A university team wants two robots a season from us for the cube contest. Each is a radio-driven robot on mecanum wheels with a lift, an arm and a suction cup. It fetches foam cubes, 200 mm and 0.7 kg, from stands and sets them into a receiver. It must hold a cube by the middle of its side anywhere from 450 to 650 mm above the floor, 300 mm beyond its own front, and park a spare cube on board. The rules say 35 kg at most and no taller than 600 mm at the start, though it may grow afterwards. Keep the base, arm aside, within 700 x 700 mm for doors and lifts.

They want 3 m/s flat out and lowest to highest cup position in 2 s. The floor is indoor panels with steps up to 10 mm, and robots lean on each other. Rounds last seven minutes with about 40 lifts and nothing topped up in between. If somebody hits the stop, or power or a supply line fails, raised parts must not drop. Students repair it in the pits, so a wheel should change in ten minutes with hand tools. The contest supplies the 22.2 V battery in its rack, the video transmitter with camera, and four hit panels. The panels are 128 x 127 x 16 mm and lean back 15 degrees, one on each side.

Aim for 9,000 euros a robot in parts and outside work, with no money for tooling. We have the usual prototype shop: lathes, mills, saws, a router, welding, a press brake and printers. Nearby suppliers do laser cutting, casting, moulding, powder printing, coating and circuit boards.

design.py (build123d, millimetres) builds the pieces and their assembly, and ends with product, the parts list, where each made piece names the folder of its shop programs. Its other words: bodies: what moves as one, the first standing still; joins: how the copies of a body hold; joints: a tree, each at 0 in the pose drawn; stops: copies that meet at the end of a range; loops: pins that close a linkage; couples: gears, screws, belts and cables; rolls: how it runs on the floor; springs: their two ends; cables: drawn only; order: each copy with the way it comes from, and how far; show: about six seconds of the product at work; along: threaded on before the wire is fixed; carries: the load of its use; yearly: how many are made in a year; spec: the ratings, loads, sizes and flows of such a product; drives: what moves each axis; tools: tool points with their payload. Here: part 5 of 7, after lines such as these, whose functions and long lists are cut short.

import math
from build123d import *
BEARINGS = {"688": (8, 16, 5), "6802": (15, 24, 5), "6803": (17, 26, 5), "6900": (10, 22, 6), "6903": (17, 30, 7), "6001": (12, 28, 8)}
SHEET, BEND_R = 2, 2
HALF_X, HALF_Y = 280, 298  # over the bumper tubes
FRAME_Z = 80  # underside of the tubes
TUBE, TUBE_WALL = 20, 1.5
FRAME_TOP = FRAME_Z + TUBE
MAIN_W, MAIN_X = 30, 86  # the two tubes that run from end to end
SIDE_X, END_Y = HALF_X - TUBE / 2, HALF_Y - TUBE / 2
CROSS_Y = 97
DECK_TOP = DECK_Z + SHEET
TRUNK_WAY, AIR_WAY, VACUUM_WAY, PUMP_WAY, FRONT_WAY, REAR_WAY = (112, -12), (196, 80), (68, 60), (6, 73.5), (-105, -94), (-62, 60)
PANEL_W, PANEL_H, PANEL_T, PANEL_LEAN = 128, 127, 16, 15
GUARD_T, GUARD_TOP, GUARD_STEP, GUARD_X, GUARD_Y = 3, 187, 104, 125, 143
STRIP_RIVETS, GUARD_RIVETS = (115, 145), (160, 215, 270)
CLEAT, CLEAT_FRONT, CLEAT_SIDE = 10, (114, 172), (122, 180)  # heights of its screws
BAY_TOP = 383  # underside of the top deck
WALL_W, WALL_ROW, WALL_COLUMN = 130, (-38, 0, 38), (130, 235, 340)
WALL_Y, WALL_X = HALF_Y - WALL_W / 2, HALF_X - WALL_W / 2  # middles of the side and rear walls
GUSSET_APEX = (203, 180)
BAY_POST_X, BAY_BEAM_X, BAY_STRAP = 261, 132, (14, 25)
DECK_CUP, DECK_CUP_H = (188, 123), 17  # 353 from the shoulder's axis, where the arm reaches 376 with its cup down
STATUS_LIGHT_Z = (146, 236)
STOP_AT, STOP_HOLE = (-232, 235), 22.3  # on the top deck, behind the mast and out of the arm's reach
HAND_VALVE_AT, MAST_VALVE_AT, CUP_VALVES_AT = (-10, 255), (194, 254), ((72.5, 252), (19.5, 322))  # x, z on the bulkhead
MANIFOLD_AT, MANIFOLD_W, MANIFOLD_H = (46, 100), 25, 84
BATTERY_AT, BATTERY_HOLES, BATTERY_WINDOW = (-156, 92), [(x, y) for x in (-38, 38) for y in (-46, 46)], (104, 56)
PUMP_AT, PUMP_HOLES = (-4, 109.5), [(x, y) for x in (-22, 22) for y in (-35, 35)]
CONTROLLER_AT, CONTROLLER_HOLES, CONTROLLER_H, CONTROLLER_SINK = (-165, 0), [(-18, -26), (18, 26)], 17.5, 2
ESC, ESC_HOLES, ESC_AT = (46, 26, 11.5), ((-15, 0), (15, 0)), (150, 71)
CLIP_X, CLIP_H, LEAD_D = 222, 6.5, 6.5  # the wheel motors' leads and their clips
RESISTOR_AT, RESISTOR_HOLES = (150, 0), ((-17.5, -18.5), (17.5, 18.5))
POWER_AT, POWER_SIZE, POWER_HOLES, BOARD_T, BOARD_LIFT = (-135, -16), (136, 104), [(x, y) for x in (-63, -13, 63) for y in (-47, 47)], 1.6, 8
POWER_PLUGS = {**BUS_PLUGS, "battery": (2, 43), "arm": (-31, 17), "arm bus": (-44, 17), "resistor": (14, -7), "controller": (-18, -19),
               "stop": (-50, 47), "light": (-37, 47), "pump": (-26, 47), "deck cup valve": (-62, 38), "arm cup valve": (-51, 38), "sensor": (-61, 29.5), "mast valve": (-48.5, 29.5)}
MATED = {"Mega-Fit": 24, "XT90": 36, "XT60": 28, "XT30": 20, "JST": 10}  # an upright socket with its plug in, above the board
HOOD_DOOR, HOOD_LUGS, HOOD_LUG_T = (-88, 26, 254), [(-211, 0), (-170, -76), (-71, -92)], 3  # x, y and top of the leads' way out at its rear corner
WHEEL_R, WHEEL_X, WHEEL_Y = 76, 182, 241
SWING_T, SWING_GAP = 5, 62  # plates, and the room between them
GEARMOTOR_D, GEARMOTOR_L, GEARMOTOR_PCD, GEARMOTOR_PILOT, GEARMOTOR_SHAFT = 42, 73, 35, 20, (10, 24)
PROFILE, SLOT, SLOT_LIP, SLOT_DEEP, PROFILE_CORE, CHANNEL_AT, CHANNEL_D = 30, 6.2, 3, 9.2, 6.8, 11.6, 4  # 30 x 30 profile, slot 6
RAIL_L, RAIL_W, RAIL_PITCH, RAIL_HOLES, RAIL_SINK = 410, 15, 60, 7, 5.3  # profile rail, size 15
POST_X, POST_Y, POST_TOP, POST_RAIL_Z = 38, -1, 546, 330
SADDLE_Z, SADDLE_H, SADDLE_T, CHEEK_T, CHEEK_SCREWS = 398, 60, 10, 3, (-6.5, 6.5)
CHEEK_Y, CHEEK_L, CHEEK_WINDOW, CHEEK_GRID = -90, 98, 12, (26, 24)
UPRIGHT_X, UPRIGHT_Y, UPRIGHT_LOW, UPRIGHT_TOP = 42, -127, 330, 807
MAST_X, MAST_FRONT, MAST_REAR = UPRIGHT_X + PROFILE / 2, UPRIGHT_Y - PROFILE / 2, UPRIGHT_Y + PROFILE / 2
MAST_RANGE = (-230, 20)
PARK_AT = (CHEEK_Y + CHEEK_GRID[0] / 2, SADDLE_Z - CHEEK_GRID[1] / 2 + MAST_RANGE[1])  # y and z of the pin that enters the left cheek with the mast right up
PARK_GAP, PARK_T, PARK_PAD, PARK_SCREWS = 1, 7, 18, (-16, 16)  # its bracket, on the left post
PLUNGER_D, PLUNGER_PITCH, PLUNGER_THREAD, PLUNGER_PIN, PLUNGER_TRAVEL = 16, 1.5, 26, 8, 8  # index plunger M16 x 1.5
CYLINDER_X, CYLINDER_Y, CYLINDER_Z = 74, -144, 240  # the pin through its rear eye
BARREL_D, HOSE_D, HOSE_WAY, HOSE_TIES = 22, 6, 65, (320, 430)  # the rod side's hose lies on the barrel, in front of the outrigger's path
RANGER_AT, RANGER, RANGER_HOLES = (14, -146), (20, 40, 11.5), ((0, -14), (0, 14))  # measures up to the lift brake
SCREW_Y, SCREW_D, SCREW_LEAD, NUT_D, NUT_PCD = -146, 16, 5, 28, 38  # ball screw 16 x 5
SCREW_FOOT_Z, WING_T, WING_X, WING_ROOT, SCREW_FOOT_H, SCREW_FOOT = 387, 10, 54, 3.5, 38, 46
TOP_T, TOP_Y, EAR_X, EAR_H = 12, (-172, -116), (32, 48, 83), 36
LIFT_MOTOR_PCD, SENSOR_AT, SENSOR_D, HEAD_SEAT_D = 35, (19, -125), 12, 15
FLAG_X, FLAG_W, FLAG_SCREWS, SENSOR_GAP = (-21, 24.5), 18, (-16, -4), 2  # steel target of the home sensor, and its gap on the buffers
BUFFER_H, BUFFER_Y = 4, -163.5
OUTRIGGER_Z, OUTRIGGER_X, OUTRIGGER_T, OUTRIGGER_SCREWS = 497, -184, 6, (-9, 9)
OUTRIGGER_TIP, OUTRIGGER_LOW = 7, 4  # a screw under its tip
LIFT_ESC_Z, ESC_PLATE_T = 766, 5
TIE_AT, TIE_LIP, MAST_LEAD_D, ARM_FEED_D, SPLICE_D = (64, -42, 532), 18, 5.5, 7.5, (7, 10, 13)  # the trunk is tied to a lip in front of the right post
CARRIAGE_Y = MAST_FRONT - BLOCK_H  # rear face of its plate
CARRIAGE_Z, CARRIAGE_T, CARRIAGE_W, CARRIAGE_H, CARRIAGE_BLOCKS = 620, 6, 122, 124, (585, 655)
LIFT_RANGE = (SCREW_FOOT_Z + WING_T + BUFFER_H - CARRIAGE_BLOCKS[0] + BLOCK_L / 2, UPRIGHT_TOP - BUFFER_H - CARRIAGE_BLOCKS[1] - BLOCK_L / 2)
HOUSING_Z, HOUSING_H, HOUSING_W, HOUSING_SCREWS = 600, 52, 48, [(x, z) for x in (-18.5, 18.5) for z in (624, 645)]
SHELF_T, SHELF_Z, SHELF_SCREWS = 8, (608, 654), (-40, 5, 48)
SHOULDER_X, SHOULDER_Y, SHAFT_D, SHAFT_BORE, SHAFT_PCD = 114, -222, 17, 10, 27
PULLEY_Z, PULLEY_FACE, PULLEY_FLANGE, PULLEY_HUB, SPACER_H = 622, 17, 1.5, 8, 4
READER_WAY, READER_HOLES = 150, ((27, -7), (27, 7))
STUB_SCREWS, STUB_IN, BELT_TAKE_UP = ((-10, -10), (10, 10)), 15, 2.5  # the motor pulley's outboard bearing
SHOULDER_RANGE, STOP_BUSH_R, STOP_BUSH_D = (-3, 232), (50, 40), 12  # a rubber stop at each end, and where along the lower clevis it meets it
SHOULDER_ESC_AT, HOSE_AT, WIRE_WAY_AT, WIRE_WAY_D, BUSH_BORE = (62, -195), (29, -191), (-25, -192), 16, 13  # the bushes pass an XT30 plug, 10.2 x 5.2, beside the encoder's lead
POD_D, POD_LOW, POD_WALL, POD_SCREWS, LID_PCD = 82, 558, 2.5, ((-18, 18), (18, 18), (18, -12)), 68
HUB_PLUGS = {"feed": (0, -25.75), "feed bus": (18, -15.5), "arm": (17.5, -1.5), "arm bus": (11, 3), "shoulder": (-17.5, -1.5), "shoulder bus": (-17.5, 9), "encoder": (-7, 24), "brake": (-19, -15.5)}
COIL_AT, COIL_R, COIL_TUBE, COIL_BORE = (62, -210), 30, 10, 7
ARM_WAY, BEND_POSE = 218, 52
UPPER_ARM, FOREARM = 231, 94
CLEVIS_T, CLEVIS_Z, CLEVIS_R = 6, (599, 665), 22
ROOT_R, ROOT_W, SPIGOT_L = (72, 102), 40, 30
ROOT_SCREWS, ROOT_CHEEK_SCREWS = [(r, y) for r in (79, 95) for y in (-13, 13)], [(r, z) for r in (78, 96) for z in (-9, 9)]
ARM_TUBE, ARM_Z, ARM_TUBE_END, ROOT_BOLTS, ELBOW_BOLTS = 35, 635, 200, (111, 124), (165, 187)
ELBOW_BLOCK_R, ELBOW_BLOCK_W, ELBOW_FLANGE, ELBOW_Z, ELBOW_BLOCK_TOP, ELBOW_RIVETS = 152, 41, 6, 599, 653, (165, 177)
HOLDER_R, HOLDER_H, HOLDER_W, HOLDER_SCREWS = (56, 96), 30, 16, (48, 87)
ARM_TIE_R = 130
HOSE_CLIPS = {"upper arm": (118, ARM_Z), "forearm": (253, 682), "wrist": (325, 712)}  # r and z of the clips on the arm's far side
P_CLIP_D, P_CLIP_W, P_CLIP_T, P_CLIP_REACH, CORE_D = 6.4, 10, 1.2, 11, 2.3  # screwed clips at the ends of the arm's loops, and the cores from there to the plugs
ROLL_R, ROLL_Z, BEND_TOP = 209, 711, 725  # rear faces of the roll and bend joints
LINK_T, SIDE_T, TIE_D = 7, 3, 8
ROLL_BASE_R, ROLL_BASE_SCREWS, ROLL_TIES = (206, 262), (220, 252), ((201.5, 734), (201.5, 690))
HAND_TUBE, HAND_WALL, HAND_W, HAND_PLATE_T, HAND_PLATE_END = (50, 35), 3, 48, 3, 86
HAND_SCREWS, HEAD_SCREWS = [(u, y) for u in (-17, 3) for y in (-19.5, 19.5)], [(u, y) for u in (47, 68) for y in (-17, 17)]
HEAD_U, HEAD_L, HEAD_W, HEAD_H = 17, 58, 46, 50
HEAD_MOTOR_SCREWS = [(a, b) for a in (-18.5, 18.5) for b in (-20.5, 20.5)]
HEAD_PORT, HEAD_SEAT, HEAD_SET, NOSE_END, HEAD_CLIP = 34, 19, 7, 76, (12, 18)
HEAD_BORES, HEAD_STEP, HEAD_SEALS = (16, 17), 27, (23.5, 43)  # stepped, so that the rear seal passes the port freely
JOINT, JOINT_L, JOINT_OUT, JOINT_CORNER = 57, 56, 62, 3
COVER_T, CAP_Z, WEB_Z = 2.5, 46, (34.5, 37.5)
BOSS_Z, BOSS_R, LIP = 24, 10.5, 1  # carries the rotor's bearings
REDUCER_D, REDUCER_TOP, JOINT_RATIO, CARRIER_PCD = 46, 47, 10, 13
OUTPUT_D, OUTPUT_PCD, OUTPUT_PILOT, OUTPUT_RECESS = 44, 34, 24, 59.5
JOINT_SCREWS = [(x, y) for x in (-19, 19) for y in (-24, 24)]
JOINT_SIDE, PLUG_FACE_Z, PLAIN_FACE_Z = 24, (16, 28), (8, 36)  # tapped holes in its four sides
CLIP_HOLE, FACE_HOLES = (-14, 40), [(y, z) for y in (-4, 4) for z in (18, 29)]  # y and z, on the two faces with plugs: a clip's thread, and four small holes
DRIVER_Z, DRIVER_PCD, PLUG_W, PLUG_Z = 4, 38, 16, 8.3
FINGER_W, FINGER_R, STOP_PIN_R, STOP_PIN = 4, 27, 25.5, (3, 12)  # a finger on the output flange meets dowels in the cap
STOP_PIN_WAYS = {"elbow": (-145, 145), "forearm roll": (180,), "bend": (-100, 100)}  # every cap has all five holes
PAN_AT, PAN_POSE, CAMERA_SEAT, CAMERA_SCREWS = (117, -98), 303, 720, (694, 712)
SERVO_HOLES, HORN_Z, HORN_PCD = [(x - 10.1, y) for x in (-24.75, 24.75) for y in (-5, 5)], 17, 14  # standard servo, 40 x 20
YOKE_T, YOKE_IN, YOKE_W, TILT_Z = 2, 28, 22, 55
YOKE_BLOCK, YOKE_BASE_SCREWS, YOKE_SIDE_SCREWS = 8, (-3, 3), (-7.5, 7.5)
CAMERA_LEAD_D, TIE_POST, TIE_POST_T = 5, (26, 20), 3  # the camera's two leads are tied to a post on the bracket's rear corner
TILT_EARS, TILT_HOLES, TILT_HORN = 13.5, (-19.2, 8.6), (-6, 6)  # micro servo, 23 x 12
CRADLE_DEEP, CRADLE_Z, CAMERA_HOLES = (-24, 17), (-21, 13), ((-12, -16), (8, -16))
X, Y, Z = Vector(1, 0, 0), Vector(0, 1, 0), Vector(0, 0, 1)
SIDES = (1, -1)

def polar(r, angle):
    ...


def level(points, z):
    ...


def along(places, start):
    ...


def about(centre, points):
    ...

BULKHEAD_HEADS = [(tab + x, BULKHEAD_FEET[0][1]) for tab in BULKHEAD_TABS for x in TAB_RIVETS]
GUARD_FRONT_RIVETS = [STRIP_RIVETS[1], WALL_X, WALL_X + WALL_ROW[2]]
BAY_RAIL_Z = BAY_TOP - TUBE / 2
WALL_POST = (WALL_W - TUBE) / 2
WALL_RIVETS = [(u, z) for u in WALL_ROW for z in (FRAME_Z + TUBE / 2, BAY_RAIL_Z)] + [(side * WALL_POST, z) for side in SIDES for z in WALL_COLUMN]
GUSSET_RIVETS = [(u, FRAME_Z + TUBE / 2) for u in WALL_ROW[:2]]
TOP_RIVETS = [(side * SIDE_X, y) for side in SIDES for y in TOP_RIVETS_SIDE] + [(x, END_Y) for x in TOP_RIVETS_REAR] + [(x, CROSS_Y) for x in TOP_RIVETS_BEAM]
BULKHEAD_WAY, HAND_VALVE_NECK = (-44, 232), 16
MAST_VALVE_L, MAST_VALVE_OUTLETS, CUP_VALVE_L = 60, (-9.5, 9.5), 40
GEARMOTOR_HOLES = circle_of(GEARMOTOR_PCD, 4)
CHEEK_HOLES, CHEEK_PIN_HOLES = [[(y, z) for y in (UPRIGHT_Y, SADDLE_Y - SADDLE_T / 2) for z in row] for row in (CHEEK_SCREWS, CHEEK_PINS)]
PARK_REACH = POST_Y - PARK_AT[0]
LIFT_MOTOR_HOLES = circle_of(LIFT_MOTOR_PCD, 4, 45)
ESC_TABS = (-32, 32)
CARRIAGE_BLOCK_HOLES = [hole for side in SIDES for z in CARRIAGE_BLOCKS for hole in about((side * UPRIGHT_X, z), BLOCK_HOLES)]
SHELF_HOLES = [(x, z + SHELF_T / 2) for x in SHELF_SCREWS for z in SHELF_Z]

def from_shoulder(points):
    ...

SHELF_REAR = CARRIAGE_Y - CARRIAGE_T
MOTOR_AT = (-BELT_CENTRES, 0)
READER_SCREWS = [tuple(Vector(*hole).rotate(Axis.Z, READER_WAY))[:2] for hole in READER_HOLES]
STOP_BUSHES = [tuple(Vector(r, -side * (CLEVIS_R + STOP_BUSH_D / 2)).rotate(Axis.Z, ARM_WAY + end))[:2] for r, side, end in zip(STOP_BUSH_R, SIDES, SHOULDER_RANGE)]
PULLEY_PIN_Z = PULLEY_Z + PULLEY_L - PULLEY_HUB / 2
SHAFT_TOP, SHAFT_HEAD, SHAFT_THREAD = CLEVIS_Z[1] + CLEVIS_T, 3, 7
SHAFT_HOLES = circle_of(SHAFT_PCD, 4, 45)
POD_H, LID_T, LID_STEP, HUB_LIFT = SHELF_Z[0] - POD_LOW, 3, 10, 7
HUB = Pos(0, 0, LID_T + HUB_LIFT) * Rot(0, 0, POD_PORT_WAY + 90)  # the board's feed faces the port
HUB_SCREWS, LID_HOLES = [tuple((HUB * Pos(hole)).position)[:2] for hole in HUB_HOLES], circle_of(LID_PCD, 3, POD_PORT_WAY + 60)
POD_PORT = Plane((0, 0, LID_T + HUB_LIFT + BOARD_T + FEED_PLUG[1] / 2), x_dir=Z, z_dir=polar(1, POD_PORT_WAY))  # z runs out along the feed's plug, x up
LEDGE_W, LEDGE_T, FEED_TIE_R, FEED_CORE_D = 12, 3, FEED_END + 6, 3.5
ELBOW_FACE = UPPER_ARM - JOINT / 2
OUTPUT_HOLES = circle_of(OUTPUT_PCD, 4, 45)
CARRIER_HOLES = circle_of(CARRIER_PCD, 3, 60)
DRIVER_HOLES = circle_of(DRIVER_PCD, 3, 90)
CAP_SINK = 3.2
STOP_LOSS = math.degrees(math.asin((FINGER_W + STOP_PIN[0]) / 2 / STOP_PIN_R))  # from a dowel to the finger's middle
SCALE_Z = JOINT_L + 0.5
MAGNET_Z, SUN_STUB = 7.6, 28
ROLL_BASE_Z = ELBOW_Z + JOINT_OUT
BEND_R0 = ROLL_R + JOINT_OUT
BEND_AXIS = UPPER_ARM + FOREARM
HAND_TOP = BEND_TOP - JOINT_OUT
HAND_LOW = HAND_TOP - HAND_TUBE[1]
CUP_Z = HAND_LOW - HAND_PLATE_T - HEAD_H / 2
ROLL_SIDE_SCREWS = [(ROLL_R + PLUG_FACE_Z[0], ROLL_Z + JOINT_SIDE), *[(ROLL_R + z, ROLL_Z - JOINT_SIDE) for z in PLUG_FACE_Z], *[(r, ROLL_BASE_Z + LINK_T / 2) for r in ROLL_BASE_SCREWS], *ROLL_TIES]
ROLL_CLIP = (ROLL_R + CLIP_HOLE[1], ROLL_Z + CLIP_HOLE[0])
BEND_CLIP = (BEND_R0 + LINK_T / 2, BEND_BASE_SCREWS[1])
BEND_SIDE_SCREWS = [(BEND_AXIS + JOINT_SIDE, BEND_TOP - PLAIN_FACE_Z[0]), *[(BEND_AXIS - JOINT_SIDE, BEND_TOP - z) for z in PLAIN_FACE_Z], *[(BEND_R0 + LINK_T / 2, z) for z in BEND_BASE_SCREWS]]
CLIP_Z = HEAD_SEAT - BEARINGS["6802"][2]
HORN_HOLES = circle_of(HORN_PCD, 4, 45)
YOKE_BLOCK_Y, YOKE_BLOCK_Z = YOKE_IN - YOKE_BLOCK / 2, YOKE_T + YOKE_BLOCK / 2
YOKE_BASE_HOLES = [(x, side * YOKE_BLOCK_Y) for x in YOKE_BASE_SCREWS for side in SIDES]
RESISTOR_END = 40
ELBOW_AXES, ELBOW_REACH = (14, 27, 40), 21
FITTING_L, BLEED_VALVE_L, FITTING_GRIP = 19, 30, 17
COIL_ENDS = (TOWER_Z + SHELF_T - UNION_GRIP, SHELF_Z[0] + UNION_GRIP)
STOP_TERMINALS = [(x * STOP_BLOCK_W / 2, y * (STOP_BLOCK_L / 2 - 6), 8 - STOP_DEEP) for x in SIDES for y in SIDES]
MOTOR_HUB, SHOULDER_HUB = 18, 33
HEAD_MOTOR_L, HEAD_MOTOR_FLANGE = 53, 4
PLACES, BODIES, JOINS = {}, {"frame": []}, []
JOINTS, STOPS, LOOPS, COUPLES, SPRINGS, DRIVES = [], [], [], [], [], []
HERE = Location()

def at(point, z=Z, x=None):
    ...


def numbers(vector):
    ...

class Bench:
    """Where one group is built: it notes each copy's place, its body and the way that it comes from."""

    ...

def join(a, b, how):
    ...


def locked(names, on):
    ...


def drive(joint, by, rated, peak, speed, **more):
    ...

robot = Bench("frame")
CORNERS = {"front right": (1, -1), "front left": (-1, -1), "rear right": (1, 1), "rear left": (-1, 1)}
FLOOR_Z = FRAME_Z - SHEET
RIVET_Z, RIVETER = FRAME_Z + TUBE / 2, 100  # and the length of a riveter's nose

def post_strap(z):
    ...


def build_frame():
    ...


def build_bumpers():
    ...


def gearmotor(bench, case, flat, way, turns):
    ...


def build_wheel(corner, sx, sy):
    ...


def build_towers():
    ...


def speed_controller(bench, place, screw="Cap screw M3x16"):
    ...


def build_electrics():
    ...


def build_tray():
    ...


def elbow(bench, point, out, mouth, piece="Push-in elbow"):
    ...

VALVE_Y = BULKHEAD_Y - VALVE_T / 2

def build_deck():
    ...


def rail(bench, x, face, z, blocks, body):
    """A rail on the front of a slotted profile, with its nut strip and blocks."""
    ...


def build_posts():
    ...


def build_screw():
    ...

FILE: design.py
def build_mast():
    mast = Bench("mast")
    for side in SIDES:
        x = side * UPRIGHT_X
        mast.put("Mast upright", at((x, UPRIGHT_Y, UPRIGHT_LOW), x=side * X))
        rail(mast, x, MAST_FRONT, UPRIGHT_TOP - RAIL_L / 2, CARRIAGE_BLOCKS, "carriage")
        rear = [*CAMERA_SCREWS, *[LIFT_ESC_Z + z for z in ESC_TABS]] if side > 0 else [OUTRIGGER_Z + z for z in OUTRIGGER_SCREWS]
        mast.each("Slot nut", [at((x, MAST_REAR - SLOT_LIP, z), Y, -Z) for z in rear], Z, 340)
        mast.each("Slot nut", [at((x, MAST_FRONT + SLOT_LIP, SCREW_FOOT_Z + WING_T / 2), -Y, -Z), *[at((side * (MAST_X - SLOT_LIP), UPRIGHT_Y, SADDLE_Z + z), side * X, z * Z) for z in CHEEK_SCREWS]], -Z, 120)
    mast.fit("screw with nut and brake", build_screw(), -Y)
    mast.fasten("Cap screw M4x35", [(side * UPRIGHT_X, SCREW_Y - SCREW_FOOT / 2, SCREW_FOOT_Z + WING_T / 2) for side in SIDES], -Y)
    top = Bench("mast", Pos(0, SCREW_Y, UPRIGHT_TOP))
    plate = top.put("Top plate")
    top.bearing("6900", HERE, -Z, "lift screw", plate)  # the screw floats in it
    motor = top.unit([("Lift motor", Pos(0, 0, TOP_T)), ("Lift rotor", Pos(0, 0, TOP_T), "lift screw")])
    top.fasten("Button screw M3x16", level(LIFT_MOTOR_HOLES, 0), -Z)
    sensor = top.put("Home sensor", Pos(SENSOR_AT[0], SENSOR_AT[1] - SCREW_Y, HOUSING_Z + HOUSING_H + SHEET + LIFT_RANGE[1] + SENSOR_GAP - UPRIGHT_TOP), -Z)
    locked([sensor], plate)
    for buffer in top.each("Buffer", [Pos(side * UPRIGHT_X, BUFFER_Y - SCREW_Y, 0) for side in SIDES], -Z):
        join(buffer, plate, "glue")
    mast.fit("top plate with motor", top)
    mast.fasten("Button screw M8x30", [(side * UPRIGHT_X, UPRIGHT_Y, UPRIGHT_TOP + TOP_T) for side in SIDES], travel=60)
    drive("lift", motor, 280, 700, 250, brake=True)  # 0.25 N m on a lead of 5 mm
    STOPS.extend([{"joint": "lift", "at": LIFT_RANGE[0], "between": ["Block caps-3", "Buffer-1"]}, {"joint": "lift", "at": LIFT_RANGE[1], "between": ["Block caps-4", "Buffer-3"]}])
    mast.put("Outrigger", at((-UPRIGHT_X, MAST_REAR + OUTRIGGER_T, OUTRIGGER_Z), -Y, X), Y)
    mast.fasten("Cap screw M3x5", [(OUTRIGGER_X + OUTRIGGER_TIP, MAST_REAR + OUTRIGGER_T / 2, OUTRIGGER_Z - OUTRIGGER_LOW)], -Z)
    mast.put("Controller plate", at((UPRIGHT_X, MAST_REAR, LIFT_ESC_Z), Y, Z), Y)
    mast.fasten("Button screw M4x14", [(-UPRIGHT_X, MAST_REAR + OUTRIGGER_T, OUTRIGGER_Z + z) for z in OUTRIGGER_SCREWS], Y)
    mast.fasten("Button screw M4x12", [(UPRIGHT_X, MAST_REAR + ESC_PLATE_T, LIFT_ESC_Z + z) for z in ESC_TABS], Y)
    speed_controller(mast, at((UPRIGHT_X, MAST_REAR + ESC_PLATE_T, LIFT_ESC_Z), Y, Z))
    robot.fit("moving mast", mast, Z, 520)
    for piece, rise in (("Rod washer", 0.2), ("Rod nut", 1.8)):
        robot.fasten(piece, [(side * CYLINDER_X, CYLINDER_Y, UPRIGHT_TOP + EAR_H + rise) for side in SIDES], body="mast")
    for number, side in enumerate(SIDES, 1):
        face = side * (MAST_X + CHEEK_T)
        cheek = robot.put("Mast cheek", at((side * (MAST_X + CHEEK_T / 2), CHEEK_Y, SADDLE_Z), X, Y), Y * 0.6 + side * X * 0.8, body="mast")
        robot.fasten("Button screw M4x10", [(face, y, SADDLE_Z + z) for y, z in CHEEK_HOLES], side * X, body="mast")
        pins = robot.each("Cheek pin", [at((face, y, SADDLE_Z + z), -side * X, Z) for y, z in CHEEK_PIN_HOLES], side * X, 40, "mast")  # the screws are tightened after these are in
        for pin, (y, _) in zip(pins, CHEEK_PIN_HOLES):
            join(pin, cheek, "press")
            join(pin, f"Mast upright-{number}" if y == UPRIGHT_Y else "Saddle-1", "press")


def build_park():
    """Holds the mast of the standing robot up while the air is off. The pin bears 800 N; the mast weighs 125, and 440 if it is driven down. Drawn back, in its rest position."""
    face = -POST_X - PROFILE / 2
    park, collar = Bench("frame", at((face, POST_Y, PARK_AT[1]), -X, -Y)), (PARK_REACH, 0, face + MAST_X + CHEEK_T + PARK_GAP + PLUNGER_THREAD)
    park.put("Park bracket")
    plunger = Bench("frame", park.place)
    plunger.unit([("Park plunger", Pos(collar)), ("Park pin", Pos(collar) * Pos(0, 0, PLUNGER_TRAVEL), "park pin")])
    plunger.put("Park nut", Pos(PARK_REACH, 0, PARK_PAD), -Z, 30)
    park.fit("plunger with lock nut", plunger)
    robot.fit("park bracket with plunger", park, -X, 60)
    robot.fasten("Cap screw M4x25", [park.point(0, y, PARK_PAD) for y in PARK_SCREWS], -X)
    park.joint("park pin", "frame", "park pin", collar, -Z, (0, PLUNGER_TRAVEL), "slide", after={"mast": MAST_RANGE[1]}, holds_by=["Park plunger-1", "Park pin-1"])


SHOULDER, MOTOR_FLAT = Pos(SHOULDER_X, SHOULDER_Y, 0), 210
ARM = SHOULDER * Rot(0, 0, ARM_WAY)
HAND = ARM * Pos(BEND_AXIS, 0, 0) * Rot(0, 0, BEND_POSE)

def build_carriage():
    carriage, shelf_top = Bench("carriage"), SHELF_Z[0] + SHELF_T
    carriage.put("Carriage plate", at((0, CARRIAGE_Y, CARRIAGE_Z), -Y, X))
    for piece, z, ways in (("Lower shelf", SHELF_Z[0], [WIRE_WAY_AT]), ("Upper shelf", SHELF_Z[1], [WIRE_WAY_AT, HOSE_AT])):
        bench = Bench("carriage", SHOULDER * Pos(0, 0, z))
        plate = bench.put(piece)
        for bush in bench.each("Shelf bush", [Pos(x, y, SHELF_T) for x, y in from_shoulder(ways)]):
            join(bush, plate, "press")
        if z == SHELF_Z[0]:
            bench.bearing("6903", Pos(0, 0, SHELF_T - BEARINGS["6903"][2]), Z, "upper arm", plate)
            bench.put("Encoder reader", Pos(0, 0, SHELF_T) * Rot(0, 0, READER_WAY))
            bench.fasten("Button screw M3x12", level(READER_SCREWS, 0), -Z)
            bench.fasten("Stop bush", level(STOP_BUSHES, 0), -Z)
            bench.fasten("Shock screw", level(STOP_BUSHES, 0), -Z)
        carriage.fit(piece.lower() + " with fittings", bench, -Y)
    carriage.fasten("Countersunk screw M4x16", [(x, CARRIAGE_Y, z) for x, z in SHELF_HOLES], Y)
    robot.fit("carriage with shelves", carriage, -Y)
    work = Bench("carriage")
    work.steps = robot.steps
    work.fasten("Cap screw M4x10", [(x, SHELF_REAR, z) for x, z in CARRIAGE_BLOCK_HOLES], -Y)
    work.fasten("Cap screw M4x14", [(x, SHELF_REAR, z) for x, z in HOUSING_SCREWS], -Y)
    union = work.put("Hose union", at((*HOSE_AT, shelf_top), -Z, X))
    work.steps[-1] = {"put": [union], "path": [[0, 0, SHELF_T + 1], [0, -80, 0]]}
    speed_controller(work, Pos(*SHOULDER_ESC_AT, SHELF_Z[1] + SHELF_T), "Cap screw M3x18")

    stage = Bench("carriage", SHOULDER)
    large = stage.put("Shoulder pulley", Pos(0, 0, PULLEY_Z) * Rot(0, 0, ARM_WAY - 90), body="upper arm")
    join(stage.put("Encoder ring", Pos(0, 0, shelf_top), -Z, body="upper arm"), large, "glue")
    small = stage.put("Motor pulley", Pos(*MOTOR_AT, PULLEY_Z) * Rot(0, 0, MOTOR_FLAT), body="shoulder motor")
    stub = stage.put("Pulley stub", Pos(*MOTOR_AT, shelf_top + BEARINGS["688"][2]), -Z, body="shoulder motor")
    join(stub, small, "press")
    outboard = Bench("carriage", SHOULDER * Pos(*MOTOR_AT, shelf_top))
    join(outboard.bearing("688", HERE, Z, "shoulder motor", outboard.put("Stub bearing plate"), held="glue"), stub, "glue")
    stage.fit("plate with stub bearing", outboard, -Z, 30)
    belt = stage.put("Belt", Pos(0, 0, PULLEY_Z + PULLEY_FLANGE + PULLEY_FACE / 2))
    stage.steps[-1] = {"put": [belt], "in_place": "wound"}  # an endless belt, slipped over both pulleys on the bench
    robot.fit("belt with pulleys", stage, -Y)
    stage.joint("shoulder", "carriage", "upper arm", (0, 0, ARM_Z), Z, SHOULDER_RANGE)  # past 205 the controller keeps the arm below the camera and its splice, and clear of the cylinder's upper fitting
    stage.joint("shoulder motor", "carriage", "shoulder motor", (*MOTOR_AT, ARM_Z), Z)
    COUPLES.append({"follows": "shoulder motor", "drive": "shoulder", "between": [small, large], "belt": belt})
    STOPS.extend({"joint": "shoulder", "at": end, "between": ["Lower clevis-1", f"Stop bush-{k}"]} for k, end in enumerate(SHOULDER_RANGE, 1))


def build_shoulder_drive():
    """The belt is slack until the shaft is in; then the motor goes on and tensions it."""
    work = Bench("carriage", SHOULDER)
    work.steps = robot.steps
    motor = at((*MOTOR_AT, SHELF_Z[1] + SHELF_T), -Z, polar(1, MOTOR_FLAT))
    drive("shoulder", gearmotor(work, at(motor.position, -Z, -Y), motor, Z, "shoulder motor"), 5.7, 8.5, 120)  # 3 N m through 15 : 30 teeth
    work.fasten("Button screw M4x14", level(about(MOTOR_AT, GEARMOTOR_HOLES), SHELF_Z[1]), -Z, 70)
    work.fasten("Button screw M3x12", level(about(MOTOR_AT, STUB_SCREWS), SHELF_Z[0]), -Z)
    locked(work.fasten("Set screw M4x5", [Vector(*MOTOR_AT, PULLEY_PIN_Z) + Vector(*polar(9.5, MOTOR_FLAT))], polar(1, MOTOR_FLAT), body="shoulder motor"), "Motor pulley-1")

    work.place = SHOULDER * Pos(*MOTOR_AT, POD_LOW)
    work.put("Pod", HERE, -Z)
    work.fasten("Button screw M4x10", level(POD_SCREWS, POD_H - 3), -Z, 70)
    lid = Bench("carriage", work.place)
    lid.put("Pod lid")
    lid.put("Hub board", HUB)
    lid.fasten("Tapping screw 2.9x9.5", level(HUB_SCREWS, LID_T + HUB_LIFT + BOARD_T))
    work.fit("lid with hub board", lid, -Z, 60)
    work.fasten("Tapping screw 2.9x9.5", level(LID_HOLES, 0), -Z)


ELBOW_CLIP = JOINT_SCREWS[-1]  # this screw of the elbow's cover goes in later, with a clip


def joint_module(name, place, fixed, turning, speed, pose=0, **more):
    module, rotor, output = Bench(fixed, place), f"{name} rotor", Rot(0, 0, pose)
    limits = [round(side * (STOP_PIN_WAYS[name][-1] - STOP_LOSS) - pose, 2) for side in (-1, 1)]
    housing = module.put("Joint housing")
    races, width = [module.bearing("688", Pos(0, 0, BOSS_Z), Z, rotor, housing)], BEARINGS["688"][2]
    stator = module.unit([("Stator", HERE), ("Windings", HERE)], -Z)[0]
    join(stator, housing, "glue")
    spinner = Bench(rotor, place)
    hub = spinner.put("Rotor hub")
    magnets = spinner.put("Rotor", HERE, -Z)
    join(magnets, hub, "glue")
    join(spinner.put("Encoder magnet", Pos(0, 0, MAGNET_Z), -Z), hub, "glue")
    module.fit(f"{name} rotor with hub", spinner, -Z)  # a sleeve in the open seat backs the first bearing's inner ring
    module.put("Bearing spacer", Pos(0, 0, BOSS_Z + width))
    races.append(module.bearing("688", Pos(0, 0, WEB_Z[1] - width), Z, rotor, housing))  # a flat drift bears on both rings, with hub and housing on a stepped anvil
    gear, carrier, sun = module.unit([("Ring gear", HERE), ("Planet carrier", output, turning), ("Sun gear", HERE, rotor)])
    join(gear, housing, "glue")
    for part in (sun, *races):
        join(part, hub, "press")
    cap = Bench(fixed, place)
    plate = cap.put("Joint cap")
    pins = cap.each("Stop pin", [Pos(*polar(STOP_PIN_R, way), JOINT_OUT - 1 - STOP_PIN[1]) for way in STOP_PIN_WAYS[name]], travel=20)
    for pin in pins:
        join(pin, plate, "press")
    join(cap.put("Output reader", travel=20), plate, "glue")
    cap.unit([("Output bearing outer", Pos(0, 0, REDUCER_TOP)), ("Output bearing inner", Pos(0, 0, REDUCER_TOP), turning)], -Z)
    module.fit(f"{name} cap with bearing", cap)
    module.fasten("Cap screw M3x12", level(JOINT_SCREWS, JOINT_L - CAP_SINK))
    disc = Bench(turning, place)
    flange = disc.put("Output flange", output)
    join(disc.put("Output scale", Pos(0, 0, SCALE_Z), -Z, 30), flange, "glue")
    module.fit(f"{name} flange with scale", disc)
    module.fasten("Cap screw M3x16", [(output * Pos(x, y, OUTPUT_RECESS)).position for x, y in CARRIER_HOLES], body=turning)
    cover = Bench(fixed, place)
    cover.put("Joint cover")
    cover.put("Joint driver")
    cover.fasten("Button screw M2.5x5", level(DRIVER_HOLES, DRIVER_Z + BOARD_T))
    module.fit(f"{name} cover with driver", cover, -Z)
    module.fasten("Button screw M3x8", level([hole for hole in JOINT_SCREWS if (name, hole) != ("elbow", ELBOW_CLIP)], 0), -Z)
    module.joint(name, fixed, turning, (0, 0, JOINT_L), Z, limits, **more)
    module.joint(rotor, fixed, rotor, (0, 0, BOSS_Z), Z)
    COUPLES.append({"follows": rotor, "drive": name, "ratio": JOINT_RATIO, "between": [sun, carrier], "unit": True})
    STOPS.extend({"joint": name, "at": end, "between": [flange, pin]} for end, pin in zip(limits, (pins[0], pins[-1])))
    drive(name, (stator, magnets), 3.8, 10, speed)  # 0.42 N m through 10 : 1
    return module


MODULES = {"elbow": (ARM * at((UPPER_ARM, 0, ELBOW_Z), Z, Y), "upper arm"), "forearm roll": (ARM * at((ROLL_R, 0, ROLL_Z), X, Y), "forearm"), "bend": (ARM * at((BEND_AXIS, 0, BEND_TOP), -Z, X), "wrist")}


def build_head():
    head = Bench("hand", HAND * at((HEAD_U, 0, CUP_Z), X, Y))
    housing = head.put("Union housing")
    head.bearing("6802", Pos(0, 0, CLIP_Z), -Z, "cup", housing, shaft="Cup spindle-1")
    spindle = Bench("hand", head.place)  # the nose stands on the anvil while the front bearing is pressed on
    shaft = spindle.put("Cup spindle", body="cup")
    spindle.bearing("6803", Pos(0, 0, HEAD_L - BEARINGS["6803"][2]), -Z, "cup", housing, shaft)
    for piece, z in (("Front seal", HEAD_SEALS[1]), ("Rear seal", HEAD_SEALS[0])):
        spindle.put(piece, Pos(0, 0, z), -Z, 50, "cup")
    head.fit("spindle with bearing and seals", spindle)  # a slotted 1 mm shim under the nose drives the outer ring; a sleeve backs the rear bearing's inner ring
    head.put("Circlip", Pos(0, 0, CLIP_Z - 1), -Z, 30, "cup")
    motor = head.unit([("Cup motor", HERE), ("Cup motor shaft", Rot(0, 0, -90), "cup")], -Z)
    head.fasten("Cap screw M3x12", level(HEAD_MOTOR_SCREWS, -HEAD_MOTOR_FLANGE), -Z, 70)
    locked(head.fasten("Set screw M4x5", [(0, -7.5, HEAD_SET)], -Y, body="cup"), "Cup spindle-1")
    head.fasten("Screw plug", [(HEAD_W / 2, 0, HEAD_PORT)], X)
    elbow(head, (-HEAD_W / 2, 0, HEAD_PORT), -X, -Z)
    head.put("Arm cup", Pos(0, 0, NOSE_END), body="cup")
    head.joint("cup roll", "hand", "cup", (0, 0, HEAD_L), Z, (-180, 180))
    drive("cup roll", motor, 1, 1.8, 180)
    return head


def build_shoulder():
    """The stack is built along its shaft, which comes down with the upper clevis; the lower clevis closes it from below."""
    arm, link = Bench("upper arm", ARM), Bench("upper arm", ARM)
    arm.steps = robot.steps
    link.put("Arm root", Pos(0, 0, ARM_Z))
    link.put("Upper clevis", Pos(0, 0, CLEVIS_Z[1]))
    link.fasten("Cap screw M4x14", level(ROOT_SCREWS, SHAFT_TOP))
    for side in SIDES:
        link.put("Root cheek", at((sum(ROOT_R) / 2, side * (ROOT_W + SHEET) / 2, ARM_Z), -Y, X), side * Y)
        link.fasten("Button screw M3x8", [(r, side * (ROOT_W / 2 + SHEET), ARM_Z + z) for r, z in ROOT_CHEEK_SCREWS], side * Y)
    tube = link.put("Arm tube", Pos(ROOT_R[1], 0, ARM_Z), X)
    for sleeve in link.each("Arm sleeve", [Pos(r, 0, ARM_Z - ARM_TUBE / 2) for r in ELBOW_BOLTS], -Z, 50):
        join(sleeve, tube, "glue")
    link.bolt("Button screw M4x40", level(along(ROOT_BOLTS, 0), ARM_Z + ARM_TUBE / 2), Z, ARM_TUBE)
    link.put("Cable holder", Pos(0, 0, SHAFT_TOP))
    link.fasten("Button screw M3x8", level(along(HOLDER_SCREWS, 0), SHAFT_TOP + 3))
    shaft = link.put("Shoulder shaft", Pos(0, 0, SHAFT_TOP) * Rot(0, 0, -90))
    link.fasten("Button screw M3x8", level(SHAFT_HOLES, SHAFT_TOP + SHAFT_HEAD))
    link.put("Shoulder spacer", Pos(0, 0, CLEVIS_Z[1] - SPACER_H), -Z, 90)
    rings = link.unit([("Bearing 6903 outer", Pos(0, 0, SHELF_Z[1]), "carriage"), ("Bearing 6903 inner", Pos(0, 0, SHELF_Z[1]))], -Z, 90)
    join(rings[0], "Upper shelf-1", "glue")  # the compound sets after the nut has clamped the stack
    join(link.put("Shoulder spacer", Pos(0, 0, SHELF_Z[1] - SPACER_H), -Z, 90), shaft, "glue")
    arm.fit("shaft with upper clevis and tube", link)
    lower = Bench("upper arm", ARM)
    plate = lower.put("Lower clevis", Pos(0, 0, CLEVIS_Z[0]))
    join(lower.put("Shoulder spacer", Pos(0, 0, CLEVIS_Z[0] + CLEVIS_T)), plate, "glue")
    arm.fit("lower clevis with spacer", lower, -Z, 30)
    locked(arm.fasten("Shaft nut", [(0, 0, CLEVIS_Z[0])], -Z), shaft)
    arm.fasten("Cap screw M4x14", level(ROOT_SCREWS, CLEVIS_Z[0]), -Z)
    for side in SIDES:
        arm.fasten("Cap screw M4x10", [(0, side * (SHOULDER_HUB / 2 - 0.5), PULLEY_PIN_Z)], side * Y, 30)


def build_arm():
    arm = Bench("upper arm", ARM)
    arm.steps = robot.steps
    elbow_group = joint_module("elbow", *MODULES["elbow"], "forearm", 150, after={"shoulder": 52})  # folds fully once it is clear of the mast
    elbow_group.place = ARM
    elbow_group.put("Elbow block", Pos(ELBOW_FACE, 0, ELBOW_Z), -X)
    elbow_group.fasten("Cap screw M3x12", [(ELBOW_FACE - ELBOW_FLANGE, side * JOINT_SIDE, ELBOW_Z + z) for side in SIDES for z in PLAIN_FACE_Z], -X, 70)
    arm.fit("elbow joint", elbow_group, X)
    arm.bolt("Cap screw M4x60", level(along(ELBOW_BOLTS, 0), ARM_Z + ARM_TUBE / 2), Z, ARM_Z + ARM_TUBE / 2 - ELBOW_Z)
    arm.fasten("Arm rivet", [(r, ELBOW_BLOCK_W / 2, ARM_Z) for r in ELBOW_RIVETS], Y)

    arm.body = "forearm"
    arm.put("Roll base", Pos(UPPER_ARM, 0, ROLL_BASE_Z))
    arm.fasten("Cap screw M4x12", level(about((UPPER_ARM, 0), OUTPUT_HOLES), ROLL_BASE_Z + LINK_T))
    arm.fit("roll joint", joint_module("forearm roll", *MODULES["forearm roll"], "wrist", 180))
    arm.each("Roll tie", [at((r, -JOINT / 2, z), Y) for r, z in ROLL_TIES], -X, 30)
    for side in SIDES:
        arm.put("Roll side", at((UPPER_ARM, side * (JOINT + SIDE_T) / 2, ROLL_BASE_Z), -Y, X), side * Y, 60)
        arm.fasten("Button screw M3x8", [(r, side * (JOINT / 2 + SIDE_T), z) for r, z in ROLL_SIDE_SCREWS], side * Y)

    arm.body = "wrist"
    base = at((BEND_R0, 0, ROLL_Z), X, Z)
    arm.put("Bend base", base, X)
    arm.fasten("Button screw M4x12", [(base * Pos(x, y, LINK_T)).position for x, y in OUTPUT_HOLES], X)
    bend = joint_module("bend", *MODULES["bend"], "hand", 180, -BEND_POSE)
    plug(bend, 3)
    arm.fit("bend joint", bend, X)
    for side in SIDES:
        arm.put("Bend side", at((BEND_AXIS, side * (JOINT + SIDE_T) / 2, ROLL_Z), -Y, X), side * Y, 60)
        arm.fasten("Button screw M3x8", [(r, side * (JOINT / 2 + SIDE_T), z) for r, z in BEND_SIDE_SCREWS if (side, (r, z)) != (-1, BEND_CLIP)], side * Y)

    arm.body, arm.place = "hand", HAND
    hand = Bench("hand", HAND)
    hand.put("Hand tube", Pos(0, 0, HAND_TOP))
    hand.put("Hand plate", Pos(0, 0, HAND_LOW - HAND_PLATE_T), -Z)
    hand.fasten("Button screw M3x6", level(HAND_SCREWS, HAND_LOW - HAND_PLATE_T), -Z)
    arm.fit("hand tube with plate", hand, -Z)
    arm.fasten("Cap screw M4x8", level(OUTPUT_HOLES, HAND_TOP - HAND_WALL), -Z, 60)
    arm.fit("cup head", build_head(), -Z)
    arm.fasten("Button screw M3x10", level(HEAD_SCREWS, HAND_LOW), travel=20)
    for number, name in enumerate(("elbow", "forearm roll"), 1):
        arm.place, arm.body = MODULES[name]
        plug(arm, number)


def plug(bench, number):  # a plug is held by its contacts, and is pulled by hand
    for side in SIDES:
        join(bench.put("Joint plug", at((0, 0, PLUG_Z), Z, side * X), side * X, 40), f"Joint driver-{number}", "press")


YOKE = Pos(*PAN_AT, CAMERA_SEAT + HORN_Z) * Rot(0, 0, PAN_POSE)
CRADLE = YOKE * Pos(0, 0, TILT_Z)


def build_camera():
    bracket = Bench("mast", Pos(*PAN_AT, CAMERA_SEAT))
    bracket.put("Camera bracket")
    case, _, horn = bracket.unit([("Pan servo", HERE), ("Pan servo middle", HERE), ("Pan horn", Rot(0, 0, PAN_POSE), "camera yoke")])
    bracket.fasten("Tapping screw 2.9x9.5", level(SERVO_HOLES, 2.5))
    bracket.joint("pan", "mast", "camera yoke", (0, 0, 0), Z, (-215, 40))
    drive("pan", (case, horn), 0.65, 2, 300)
    bracket.place, bracket.body = YOKE, "camera yoke"
    yoke = Bench("camera yoke", YOKE)
    yoke.put("Camera yoke")
    yoke.each("Yoke block", [Pos(0, side * YOKE_BLOCK_Y, YOKE_BLOCK_Z) for side in SIDES])
    yoke.fasten("Button screw M3x8", level(YOKE_BASE_HOLES, 0), -Z)
    for side in SIDES:
        yoke.put("Yoke side", at((0, side * (YOKE_IN + YOKE_T / 2), 0), -Y, X), side * Y)
        yoke.fasten("Button screw M3x8", [(x, side * (YOKE_IN + YOKE_T), YOKE_BLOCK_Z) for x in YOKE_SIDE_SCREWS], side * Y)
    bracket.fit("yoke with its sides", yoke)
    bracket.fasten("Cap screw M3x5", level(HORN_HOLES, YOKE_T))
    cradle = Bench("camera", CRADLE)
    shell = cradle.put("Camera cradle")
    join(cradle.put("Insert M3", at((0, 0.5 - YOKE_IN, 0), -Y), -Y), shell, "press")  # melted in
    cradle.put("Camera", Pos(0, 0, CRADLE_Z[1]))
    cradle.fasten("Cap screw M3x10", level(CAMERA_HOLES, CRADLE_Z[1] - 6), -Z)
    servo = at((0, TILT_EARS, 0), Y, X)
    pair = cradle.unit([("Tilt servo", servo), ("Tilt horn", servo, "camera yoke")], Y)
    cradle.fasten("Tapping screw 2.2x9.5", [(x, TILT_EARS + 2.5, 0) for x in TILT_HOLES], Y)
    cradle.joint("tilt", "camera yoke", "camera", (0, 0, 0), Y, (-30, 30))
    drive("tilt", pair, 0.06, 0.18, 300)
    bracket.fit("cradle with camera", cradle)
    bracket.fasten("Cap screw M2x5", [(0, YOKE_IN + YOKE_T, TILT_Z + z) for z in TILT_HORN], Y)
    bracket.fasten("Tilt screw", [(0, 0.5 - YOKE_IN, TILT_Z)], -Y, body="camera")
    robot.fit("camera on its bracket", bracket, X)
    robot.fasten("Cap screw M4x14", [(UPRIGHT_X, MAST_REAR + 6, z) for z in CAMERA_SCREWS], Y, body="mast")


def build_bay():
    rails = BAY_TOP - TUBE
    robot.each("Bay post", [at((side * SIDE_X - TUBE / 2, WALL_Y + u, FRAME_TOP), X, Z) for side in SIDES for u in (-WALL_POST, WALL_POST)], travel=320)
    robot.each("Bay side rail", [at((side * SIDE_X, HALF_Y - WALL_W, rails), x=Y) for side in SIDES])
    robot.put("Bay rear rail", Pos(TUBE - HALF_X, END_Y, rails))
    for side in SIDES:
        x = side * (HALF_X + SHEET)
        robot.put("Bay wall", at((x - side * SHEET / 2, WALL_Y, 0), X, Y), side * X)
        robot.fasten("Tube rivet", [(x, WALL_Y + u, z) for u, z in WALL_RIVETS if (u, z) not in GUSSET_RIVETS], side * X)
        robot.put("Wall gusset", at((x + min(side, 0) * SHEET, WALL_Y, 0), X, Y), side * X)
        robot.fasten("Gusset rivet", [(x + side * SHEET, WALL_Y + u, z) for u, z in GUSSET_RIVETS], side * X)
        robot.fasten("Sheet rivet", [(x + side * SHEET, *GUSSET_APEX)], side * X)
        robot.put("Bay wall", at((side * WALL_X, HALF_Y + SHEET / 2, 0), side * Y, -side * X), Y)
        rivets = [(u, z) for u, z in WALL_RIVETS if u != -WALL_POST and (u, z) != (WALL_ROW[2], BAY_RAIL_Z)]
        robot.fasten("Tube rivet", [(side * (WALL_X + u), HALF_Y + SHEET, z) for u, z in rivets], Y)
    robot.put("Bay beam", Pos(BAY_BEAM_X, CROSS_Y, rails))
    post_strap(BAY_RAIL_Z - BAY_STRAP[1] / 2)
    join(robot.put("Status light", at((BAY_POST_X + MAIN_W / 2, CROSS_Y, sum(STATUS_LIGHT_Z) / 2), X, Z), X), "Front post-1", "glue")
    top = Bench("frame", Pos(0, 0, BAY_TOP))
    top.put("Top deck")
    top.put("Deck cup", Pos(*DECK_CUP, SHEET))
    top.put("Cup elbow", at((*DECK_CUP, 0), -Z, -X), -Z, 30)
    button = Pos(*STOP_AT, SHEET)
    top.unit([("Stop button", button), ("Stop head", button)])
    top.put("Stop nut", button, -Z, 40)
    top.put("Stop contacts", button, -Z)
    robot.fit("top deck with cup and stop button", top)
    robot.fasten("Tube rivet", level(TOP_RIVETS, BAY_TOP + SHEET))
    robot.fasten("Sheet rivet", level(BULKHEAD_HEADS, BAY_TOP + SHEET))


def build_guards():
    guard, front, side = Bench("frame"), -HALF_Y - GUARD_T, -HALF_X - GUARD_T
    guard.put("Guard cleat", Pos(CLEAT / 2 - HALF_X, CLEAT / 2 - HALF_Y, GUARD_STEP))
    guard.put("Front guard", at((0, -HALF_Y, 0), -Y, X), -Y)
    guard.fasten("Button screw M3x8", [(CLEAT / 2 - HALF_X, front, z) for z in CLEAT_FRONT], -Y)
    guard.put("Side guard", at((side, 0, 0), X, Y), -X)
    guard.fasten("Button screw M3x8", [(side, CLEAT / 2 - HALF_Y, z) for z in CLEAT_SIDE], -X)
    robot.fit("corner guard", guard, (-0.7, -0.7, 0))
    robot.put("Front strip", at((0, -HALF_Y, 0), -Y, X), -Y)
    robot.fasten("Tube rivet", [(x, -HALF_Y - SHEET, RIVET_Z) for x in STRIP_RIVETS], -Y)
    robot.fasten("Guard rivet", [(-x, front, RIVET_Z) for x in GUARD_FRONT_RIVETS], -Y)
    robot.fasten("Guard rivet", [(side, -y, RIVET_Z) for y in GUARD_RIVETS], -X)


def build_coil():
    hose = "Coiled hose-1"
    robot.put("Coiled hose", Pos(*COIL_AT, 0))
    robot.steps[-1] = {"put": [hose], "in_place": "wound"}  # it is wound onto the buffer post, and its ends are pushed home
    join(hose, "Hose union-1", "press")
    SPRINGS.append({"copy": hose, "from": ["frame", [*HOSE_AT, COIL_ENDS[0]]], "to": ["carriage", [*HOSE_AT, COIL_ENDS[1]]]})


ARM_LEAD_CLIP = at((20, -234, SHELF_Z[1] + SHELF_T), Z, polar(1, -45))
SPLICE = (Vector(112, -54, 603), Vector(156, -52, 649))
HOSE_CLIP_PLACES = {body: ARM * at((r, -half, z), -Y, way) for (body, (r, z)), half, way in zip(HOSE_CLIPS.items(), (ARM_TUBE / 2, JOINT / 2 + SIDE_T, JOINT / 2 + SIDE_T), (X, X, Z))}


POD = SHOULDER * Pos(*MOTOR_AT, POD_LOW)
CAMERA_TIE = Pos(*PAN_AT, CAMERA_SEAT - 6) * Pos(TIE_POST)
HOSE_ON_BARREL = Vector(CYLINDER_X, CYLINDER_Y) + polar((BARREL_D + HOSE_D) / 2, HOSE_WAY)
FLANK = JOINT / 2 + SIDE_T
LOOP_CLIPS = {  # body, place of the screw with its x pointing away from the cable, screw
    "elbow": ("upper arm", MODULES["elbow"][0] * at((*ELBOW_CLIP, 0), -Z, polar(1, 55)), "M3x10"),
    "roll in": ("forearm", ARM * at((ROLL_CLIP[0], FLANK, ROLL_CLIP[1]), Y, X), "M3x10"),
    "roll out": ("forearm", ARM * at((ROLL_CLIP[0], -FLANK, ROLL_CLIP[1]), -Y, -Z), "M3x10"),
    "bend in": ("wrist", ARM * at((BEND_CLIP[0], -FLANK, BEND_CLIP[1]), -Y, -X), "M3x10"),
    "bend out": ("wrist", MODULES["bend"][0] * at((JOINT / 2, *CLIP_HOLE), X, (0, *polar(1, 160))), "M3x8"),
    "hand": ("hand", HAND * at((HEAD_U + HEAD_CLIP[1], -HEAD_W / 2, CUP_Z + HEAD_CLIP[0]), -Y, X), "M3x8"),
}


def build_anchors():
    """Clips and ties hold each lead at both ends of every loop, so that no plug is pulled."""
    join(robot.put("Cable clip", ARM_LEAD_CLIP, body="carriage"), "Upper shelf-1", "glue")
    for (body, place), plate in zip(HOSE_CLIP_PLACES.items(), ("Arm tube-1", "Roll side-2", "Bend side-2")):
        join(robot.put("Cable clip", place, Plane(place).z_dir, 20, body), plate, "glue")
    for body, place, screw in LOOP_CLIPS.values():
        out = Plane(place).z_dir
        robot.put("P-clip", place * Pos(-P_CLIP_REACH, 0, 0), out, 20, body)
        robot.put(f"Button screw {screw}", place * Pos(0, 0, 2 * P_CLIP_T), out, 30, body)
    hoses = [("Hose tie", at((side * CYLINDER_X, CYLINDER_Y, z), x=polar(1, 90 - side * (90 - HOSE_WAY))), "frame", f"Cylinder barrel-{k}") for k, side in enumerate(SIDES, 1) for z in HOSE_TIES]
    for piece, place, body, post in (("Trunk tie", Pos(TIE_AT), "frame", "Lead bracket-1"), ("Feed tie", POD * POD_PORT.offset(FEED_TIE_R).location, "carriage", "Pod-1"),
                                     ("Arm tie", ARM * at((ARM_TIE_R, 0, ARM_Z), X, Y), "upper arm", "Arm tube-1"), ("Camera tie", CAMERA_TIE, "mast", "Camera bracket-1"), *hoses,
                                     ("Splice tie", at(SPLICE[1], SPLICE[1] - SPLICE[0], Y.cross(SPLICE[1] - SPLICE[0])), "mast", None)):
        tie = robot.put(piece, place, body=body)
        robot.steps[-1] = {"put": [tie], "in_place": "tied"}
        if post:
            join(tie, post, "tie")
    for number, (housing, body) in enumerate([(3, "wrist"), (1, "upper arm"), (2, "forearm")]):
        for k in (2 * number, 2 * number + 1):
            bead = robot.put("Plug glue", PLACES["Joint plug"][k], body=body)
            robot.steps[-1] = {"put": [bead], "in_place": "poured"}
            join(bead, f"Joint plug-{k + 1}", "glue")
            join(bead, f"Joint housing-{housing}", "glue")


def build_hood():
    robot.put("Power hood", travel=80)
    robot.fasten("Button screw M3x8", level(HOOD_LUGS, DECK_TOP + HOOD_LUG_T), travel=90)


build_frame()
build_bumpers()
TYRES = [build_wheel(corner, *signs) for corner, signs in CORNERS.items()]
build_electrics()
build_towers()
build_deck()
build_posts()
build_mast()
build_park()
build_carriage()
build_shoulder()
build_shoulder_drive()
build_arm()
build_camera()
build_bay()
build_guards()
build_tray()
build_coil()
build_anchors()
build_hood()


# ================================================================ Cables and hoses
# Supply: the 22.2 V battery (24 V rail), good for 112 A. The power board splits it in three.
#   Motor rail, 70 A rated and 90 A for seconds, behind an 80 A fuse and two 80 A relays in series. Each branch has its own fuse, and carries its CAN pair:
#     four wheel controllers (10 A rated, 15 A peak; 15 A fuses, 1.5 mm2), the lift controller (5 A; 10 A fuse, 1 mm2), the hub board (25 A; 30 A fuse, 4 mm2).
#     Hub board: shoulder controller (10 A rated, 15 A peak; 15 A fuse, 1.5 mm2), and elbow, roll and bend drivers and the cup motor in a chain (15 A fuse, 1.5 mm2),
#     which the controller holds to 15 A together. It reads the shoulder encoder (3.3 V) and switches the lift brake (0.3 A).
#     The lift controller reads the home sensor, and each joint driver its rotor and its output; the other motors' sensors are in their leads.
#   Logic rail, 5 A fuse, taken ahead of the main fuse: controller, hit panels, camera, status light, vacuum sensor, mast sensor, and the board's switches
#     for the pump (1 A) and two cup valves (0.13 A each), which keep their grip at a stop.
#   Stop circuit, 2 A fuse, through the button's two contacts. A feeds relay K1, the 15 ohm precharge and the mast valve's pilots (0.13 A each); B feeds relay K2
#     and the lift brake. At a stop the valve shuts, the brake falls in, and K2 lays the motor rail on the 0.5 ohm resistor: the wheel motors brake into it
#     through their controllers' diodes, from 3.7 m/s to a walk in 1.5 s. The controller reads both contacts and the rail behind each relay, so that it finds a welded one,
#     and starts again only on command: K2, then K1 once the rail has charged. When the radio link is lost it ramps the wheels down and holds the arm under power.
#   Servo rail, 6 V, 3 A, from the controller: pan and tilt servos, through the coiled cable.
# Air: bottle (8 bar), hand valve, bleed block, regulator (6 bar), mast valve, and a throttle in each port of both cylinders.
#   The supply holds the bleed block's two check valves shut. With the hand valve off they open, and both ends of both cylinders empty through it, past the shut mast valve:
#   the mast sinks on its throttles, as it does with a hose off, or stays up on its park pin, which is drawn only with the air on.
#   After venting, the controller first fills the sides that hold the mast against its stop, so that the throttles meter the first stroke.
# Vacuum: pump, manifold, a valve for each cup, coiled hose, rotary union.
# A loop hangs free between two ties or clips; its points are listed with the nearer link, and its length and longest span stand beside it
CABLES = []
ELBOW_GRIP, BEND, CORES = 16, 3, {-1: "red", 0: "black", 1: "pink"}  # bends in diameters; supply and CAN pair


def on(body, *corners, place=HERE):
    return [(body, (place * Pos(Vector(corner))).position) for corner in corners]


def cable(d, colour, corners, sweep=None):
    """Runs from corner to corner, and leaves the straight up to sweep before each."""
    legs = [b - a for (_, a), (_, b) in zip(corners, corners[1:])]
    room = [leg.length / (1 if k in (0, len(legs) - 1) else 2) for k, leg in enumerate(legs)]
    through = [(*corners[0], legs[0])]
    for k, (body, corner) in enumerate(corners[1:-1]):
        reach = min(sweep or 5 * d, room[k], room[k + 1])
        through += [(body, corner - legs[k].normalized() * reach, legs[k]), (body, corner + legs[k + 1].normalized() * reach, legs[k + 1])]
    through.append((*corners[-1], legs[-1]))
    through = [a for a, b in zip(through, through[1:]) if (b[1] - a[1]).length > 0.5] + through[-1:]
    CABLES.append({"d": d, "finish": f"{colour} rubber", "through": [[body, numbers(point), numbers(way.normalized())] for body, point, way in through]})

def power_plug(name, kind, d):
    """From the board, through the mated plug, to a corner one bend above it."""
    (x, y), top = about(POWER_AT, [POWER_PLUGS[name]])[0], DECK_TOP + BOARD_LIFT + BOARD_T
    return on("frame", (x, y, top), (x, y, top + MATED[kind] + BEND * d))


def down_through(way, place, top, low):
    """Through a grommet in the deck, at that place beside its middle."""
    x, y = about(way, [place])[0]
    return on("frame", (x, y, top), (x, y, low))


def hub_plug(name, kind, d, pin=0):
    x, y = HUB_PLUGS[name]
    return on("carriage", (x, y + pin, BOARD_T), (x, y + pin, BOARD_T + MATED[kind] + BEND * d), place=POD * HUB)


def socket(side, k, out):
    x, y, z = CONTROLLER_AT[0] + side * 21, CONTROLLER_AT[1] + 13 * k, FLOOR_Z + 11
    return on("frame", (x + side * out, y, z), (x, y, z))


def mouth(number, out, piece="Push-in elbow", axis=ELBOW_AXES[0], body="frame"):
    """From the seat of a push-in fitting to a corner in front of it."""
    return on(body, (ELBOW_GRIP, 0, axis), (ELBOW_GRIP + out, 0, axis), place=PLACES[piece][number - 1])


def straight_mouth(piece, number, length, out):
    return on("frame", (0, 0, length - FITTING_GRIP), (0, 0, length + out), place=PLACES[piece][number - 1])


def lay_chassis():
    rack, bend = BATTERY_AT[0] + 68, BEND * LEAD_D
    for side, colour in zip(SIDES, ("red", "black")):  # 10 mm2
        plug = [(body, point + X * side * 5.5) for body, point in power_plug("battery", "XT90", LEAD_D)]
        y, x = 76 - 6 * side, rack + 24 - 4 * side
        cable(LEAD_D, colour, on("frame", (rack, y, 240), (x, y, 240), (x, 33 - 4 * side, 244), (-91, 33 - 4 * side, plug[1][1].Z)) + plug[::-1], bend)
    lanes = {"front left": (151, 160, []), "rear left": (214, 165, [(-128, -66, 152), (-112, 40, 150)]), "front right": (277, 120, [(-70, -ESC_AT[1], 120)]), "rear right": (340, 134, [(-98, -50, 134), (-84, 48, 120), (70, 48, 120)])}
    for corner, (sx, sy) in CORNERS.items():
        y, z, inner, outer = sy * ESC_AT[1], FRAME_Z + 6, sx * (ESC_AT[0] - ESC[0] / 2), sx * (ESC_AT[0] + ESC[0] / 2)
        angle, low, lane = lanes[corner]
        plug = power_plug(corner, "Mega-Fit", LEAD_D)
        cable(LEAD_D, "black", plug + down_through(FRONT_WAY, polar(6.2, angle), plug[1][1].Z, low) + on("frame", *lane, (inner - sx * 21, y, 120), (inner - sx * 21, y, z), (inner, y, z)), bend)
        lead = (sy * (WHEEL_Y - SWING_GAP / 2 - SWING_T + 10 - GEARMOTOR_L), WHEEL_R)
        cable(LEAD_D, "black", on("frame", (outer, y, z), (sx * 195, y, z), *[(sx * CLIP_X, sy * (CROSS_Y + side * 22), FRAME_TOP + CLIP_H) for side in (-1, 1)]) + on(f"{corner} swing", (sx * 236, *lead), (sx * (WHEEL_X + 24), *lead)))
    cable(5.5, "grey", power_plug("controller", "JST", 5.5) + on("frame", (-112, -40, 236)) + down_through(FRONT_WAY, (1.5, 4.5), 236, 146) + on("frame", (-122, -13, 128)) + socket(1, -1, 22), 17)
    for side in SIDES:  # 2.5 mm2
        end = Vector(RESISTOR_AT[0] + side * (RESISTOR_END - 2), RESISTOR_AT[1], FRAME_Z + 14)
        plug = [(body, point + X * side * 3.6) for body, point in power_plug("resistor", "XT60", 3.5)]
        cable(3.5, "black", plug + on("frame", (-84 + 2 * side, 8, 264), (-80 + 2 * side, 46, 254)) + down_through(REAR_WAY, (2 * side - 4, -3), 226, 152 + 2 * side) + on("frame", (70, 40, 152 + 2 * side), end + Z * 30, end), BEND * 3.5)

    def panel_lead(number):
        return on("frame", (0, PANEL_H / 2, -PANEL_T - 6), (0, PANEL_H / 2, -PANEL_T - 26), place=PLACES["Hit panel"][number - 1])

    (x, y), z = RANGER_AT, FRAME_Z + 6
    cable(3, "black", panel_lead(1) + on("frame", (x - 8, -222, 108), (x, -196, z), (x, y - RANGER[1] / 2, z)))
    cable(3, "black", on("frame", (x, y + RANGER[1] / 2, z), (x, -92, z), (-56, -52, 108), (-150, -46, 108), (-198, -40, 108)) + socket(-1, -1, 12))
    cable(3, "black", panel_lead(2) + on("frame", (-56, 205, 108), (-56, 42, 108), (-150, 42, 108), (-198, 40, 108)) + socket(-1, 1, 12))
    cable(3, "black", panel_lead(3) + on("frame", (212, 0, 156), (150, 26, 165), (70, 30, 132), (-122, 30, 132)) + socket(1, 1, 22))
    cable(3, "black", panel_lead(4) + on("frame", (-204, 0, 120)) + socket(-1, 0, 18))


def lay_bay():
    def coil_plug(valve, length):
        return valve[0] - length / 2 - 25, VALVE_Y, valve[1] + 22

    def behind_board(name, y, z, d=2.5):  # between the board and the hood's rear wall
        plug = power_plug(name, "JST", d + 0.5)
        return plug + on("frame", plug[1][1] + (7 * d, y - plug[1][1].Y, 0), (-104, y, z), (-82, y, z))

    arm_valve, deck_valve = [coil_plug(valve, CUP_VALVE_L) for valve in CUP_VALVES_AT]
    x, y, z = coil_plug(MAST_VALVE_AT, MAST_VALVE_L)
    runs = {
        "deck cup valve": ("red", 86, [(90, 80, 220), (88, 92, 345), (deck_valve[0], 110, 362), (*deck_valve[:2], 362), deck_valve]),
        "arm cup valve": ("black", -20, [(-16, 121, 208), (arm_valve[0] + 4, 121, 208), (arm_valve[0] + 4, 121, arm_valve[2] - 4), Vector(arm_valve) + (4, -7, -4)]),
        "sensor": ("red", 82, [(88, 68, 228), (84, 80, 346), (*MANIFOLD_AT, 330), (*MANIFOLD_AT, DECK_TOP + MANIFOLD_H + 29)]),
        "mast valve": ("white", 160, [(168, 62, 290), (140, 78, 300), (104, 104, 314), (98, y, 310), (100, y, z - 4), (x - 9, y, z - 4)]),
    }
    for k, (lead, (colour, reach, run)) in enumerate(runs.items()):
        dy, dz = polar(1.8, 45 + 90 * k)
        cable(2.5, colour, behind_board(lead, 44 + dy, 208 + dz) + on("frame", (-70, 48 + dy, 208 + dz), (reach, 48 + dy, 208 + dz), *run), 10)
    cable(7, "black", on("frame", (-70, 48, 208), (150, 48, 208)))  # their sleeve
    button, (x, z) = Vector(*STOP_AT, BAY_TOP + SHEET), BULKHEAD_WAY
    cable(4.5, "black", behind_board("stop", 44, 220, 4.5) + on("frame", (x - 18, 76, z - 8), (x, 100, z), (x, STOP_AT[1], z), (*STOP_AT, z), button - Z * 75))
    for terminal in STOP_TERMINALS:
        out = Vector(terminal) + Y * math.copysign(15, terminal[1])
        cable(1.4, "red", on("frame", (0, 0, -75), (0, 0, -66), out - Z * 16, out, terminal, place=Pos(button)))
    pump = Vector(PUMP_AT[0] - 21, PUMP_AT[1] + 45, FRAME_Z + 30)
    cable(3.5, "red", behind_board("pump", 44, 214, 3.5) + down_through(REAR_WAY, (-2, 3), 214, 150) + on("frame", (pump.X - 22, pump.Y, 140), pump - X * 22, pump))
    x = BAY_POST_X + MAIN_W / 2 + 2
    cable(2.5, "black", behind_board("light", 44, 217) + down_through(REAR_WAY, (3, 2), 217, 160) + on("frame", (-20, 50, 160), (200, 50, 128), (250, 74, 152), (x, 74, 152), (x, CROSS_Y - 8, 152)))
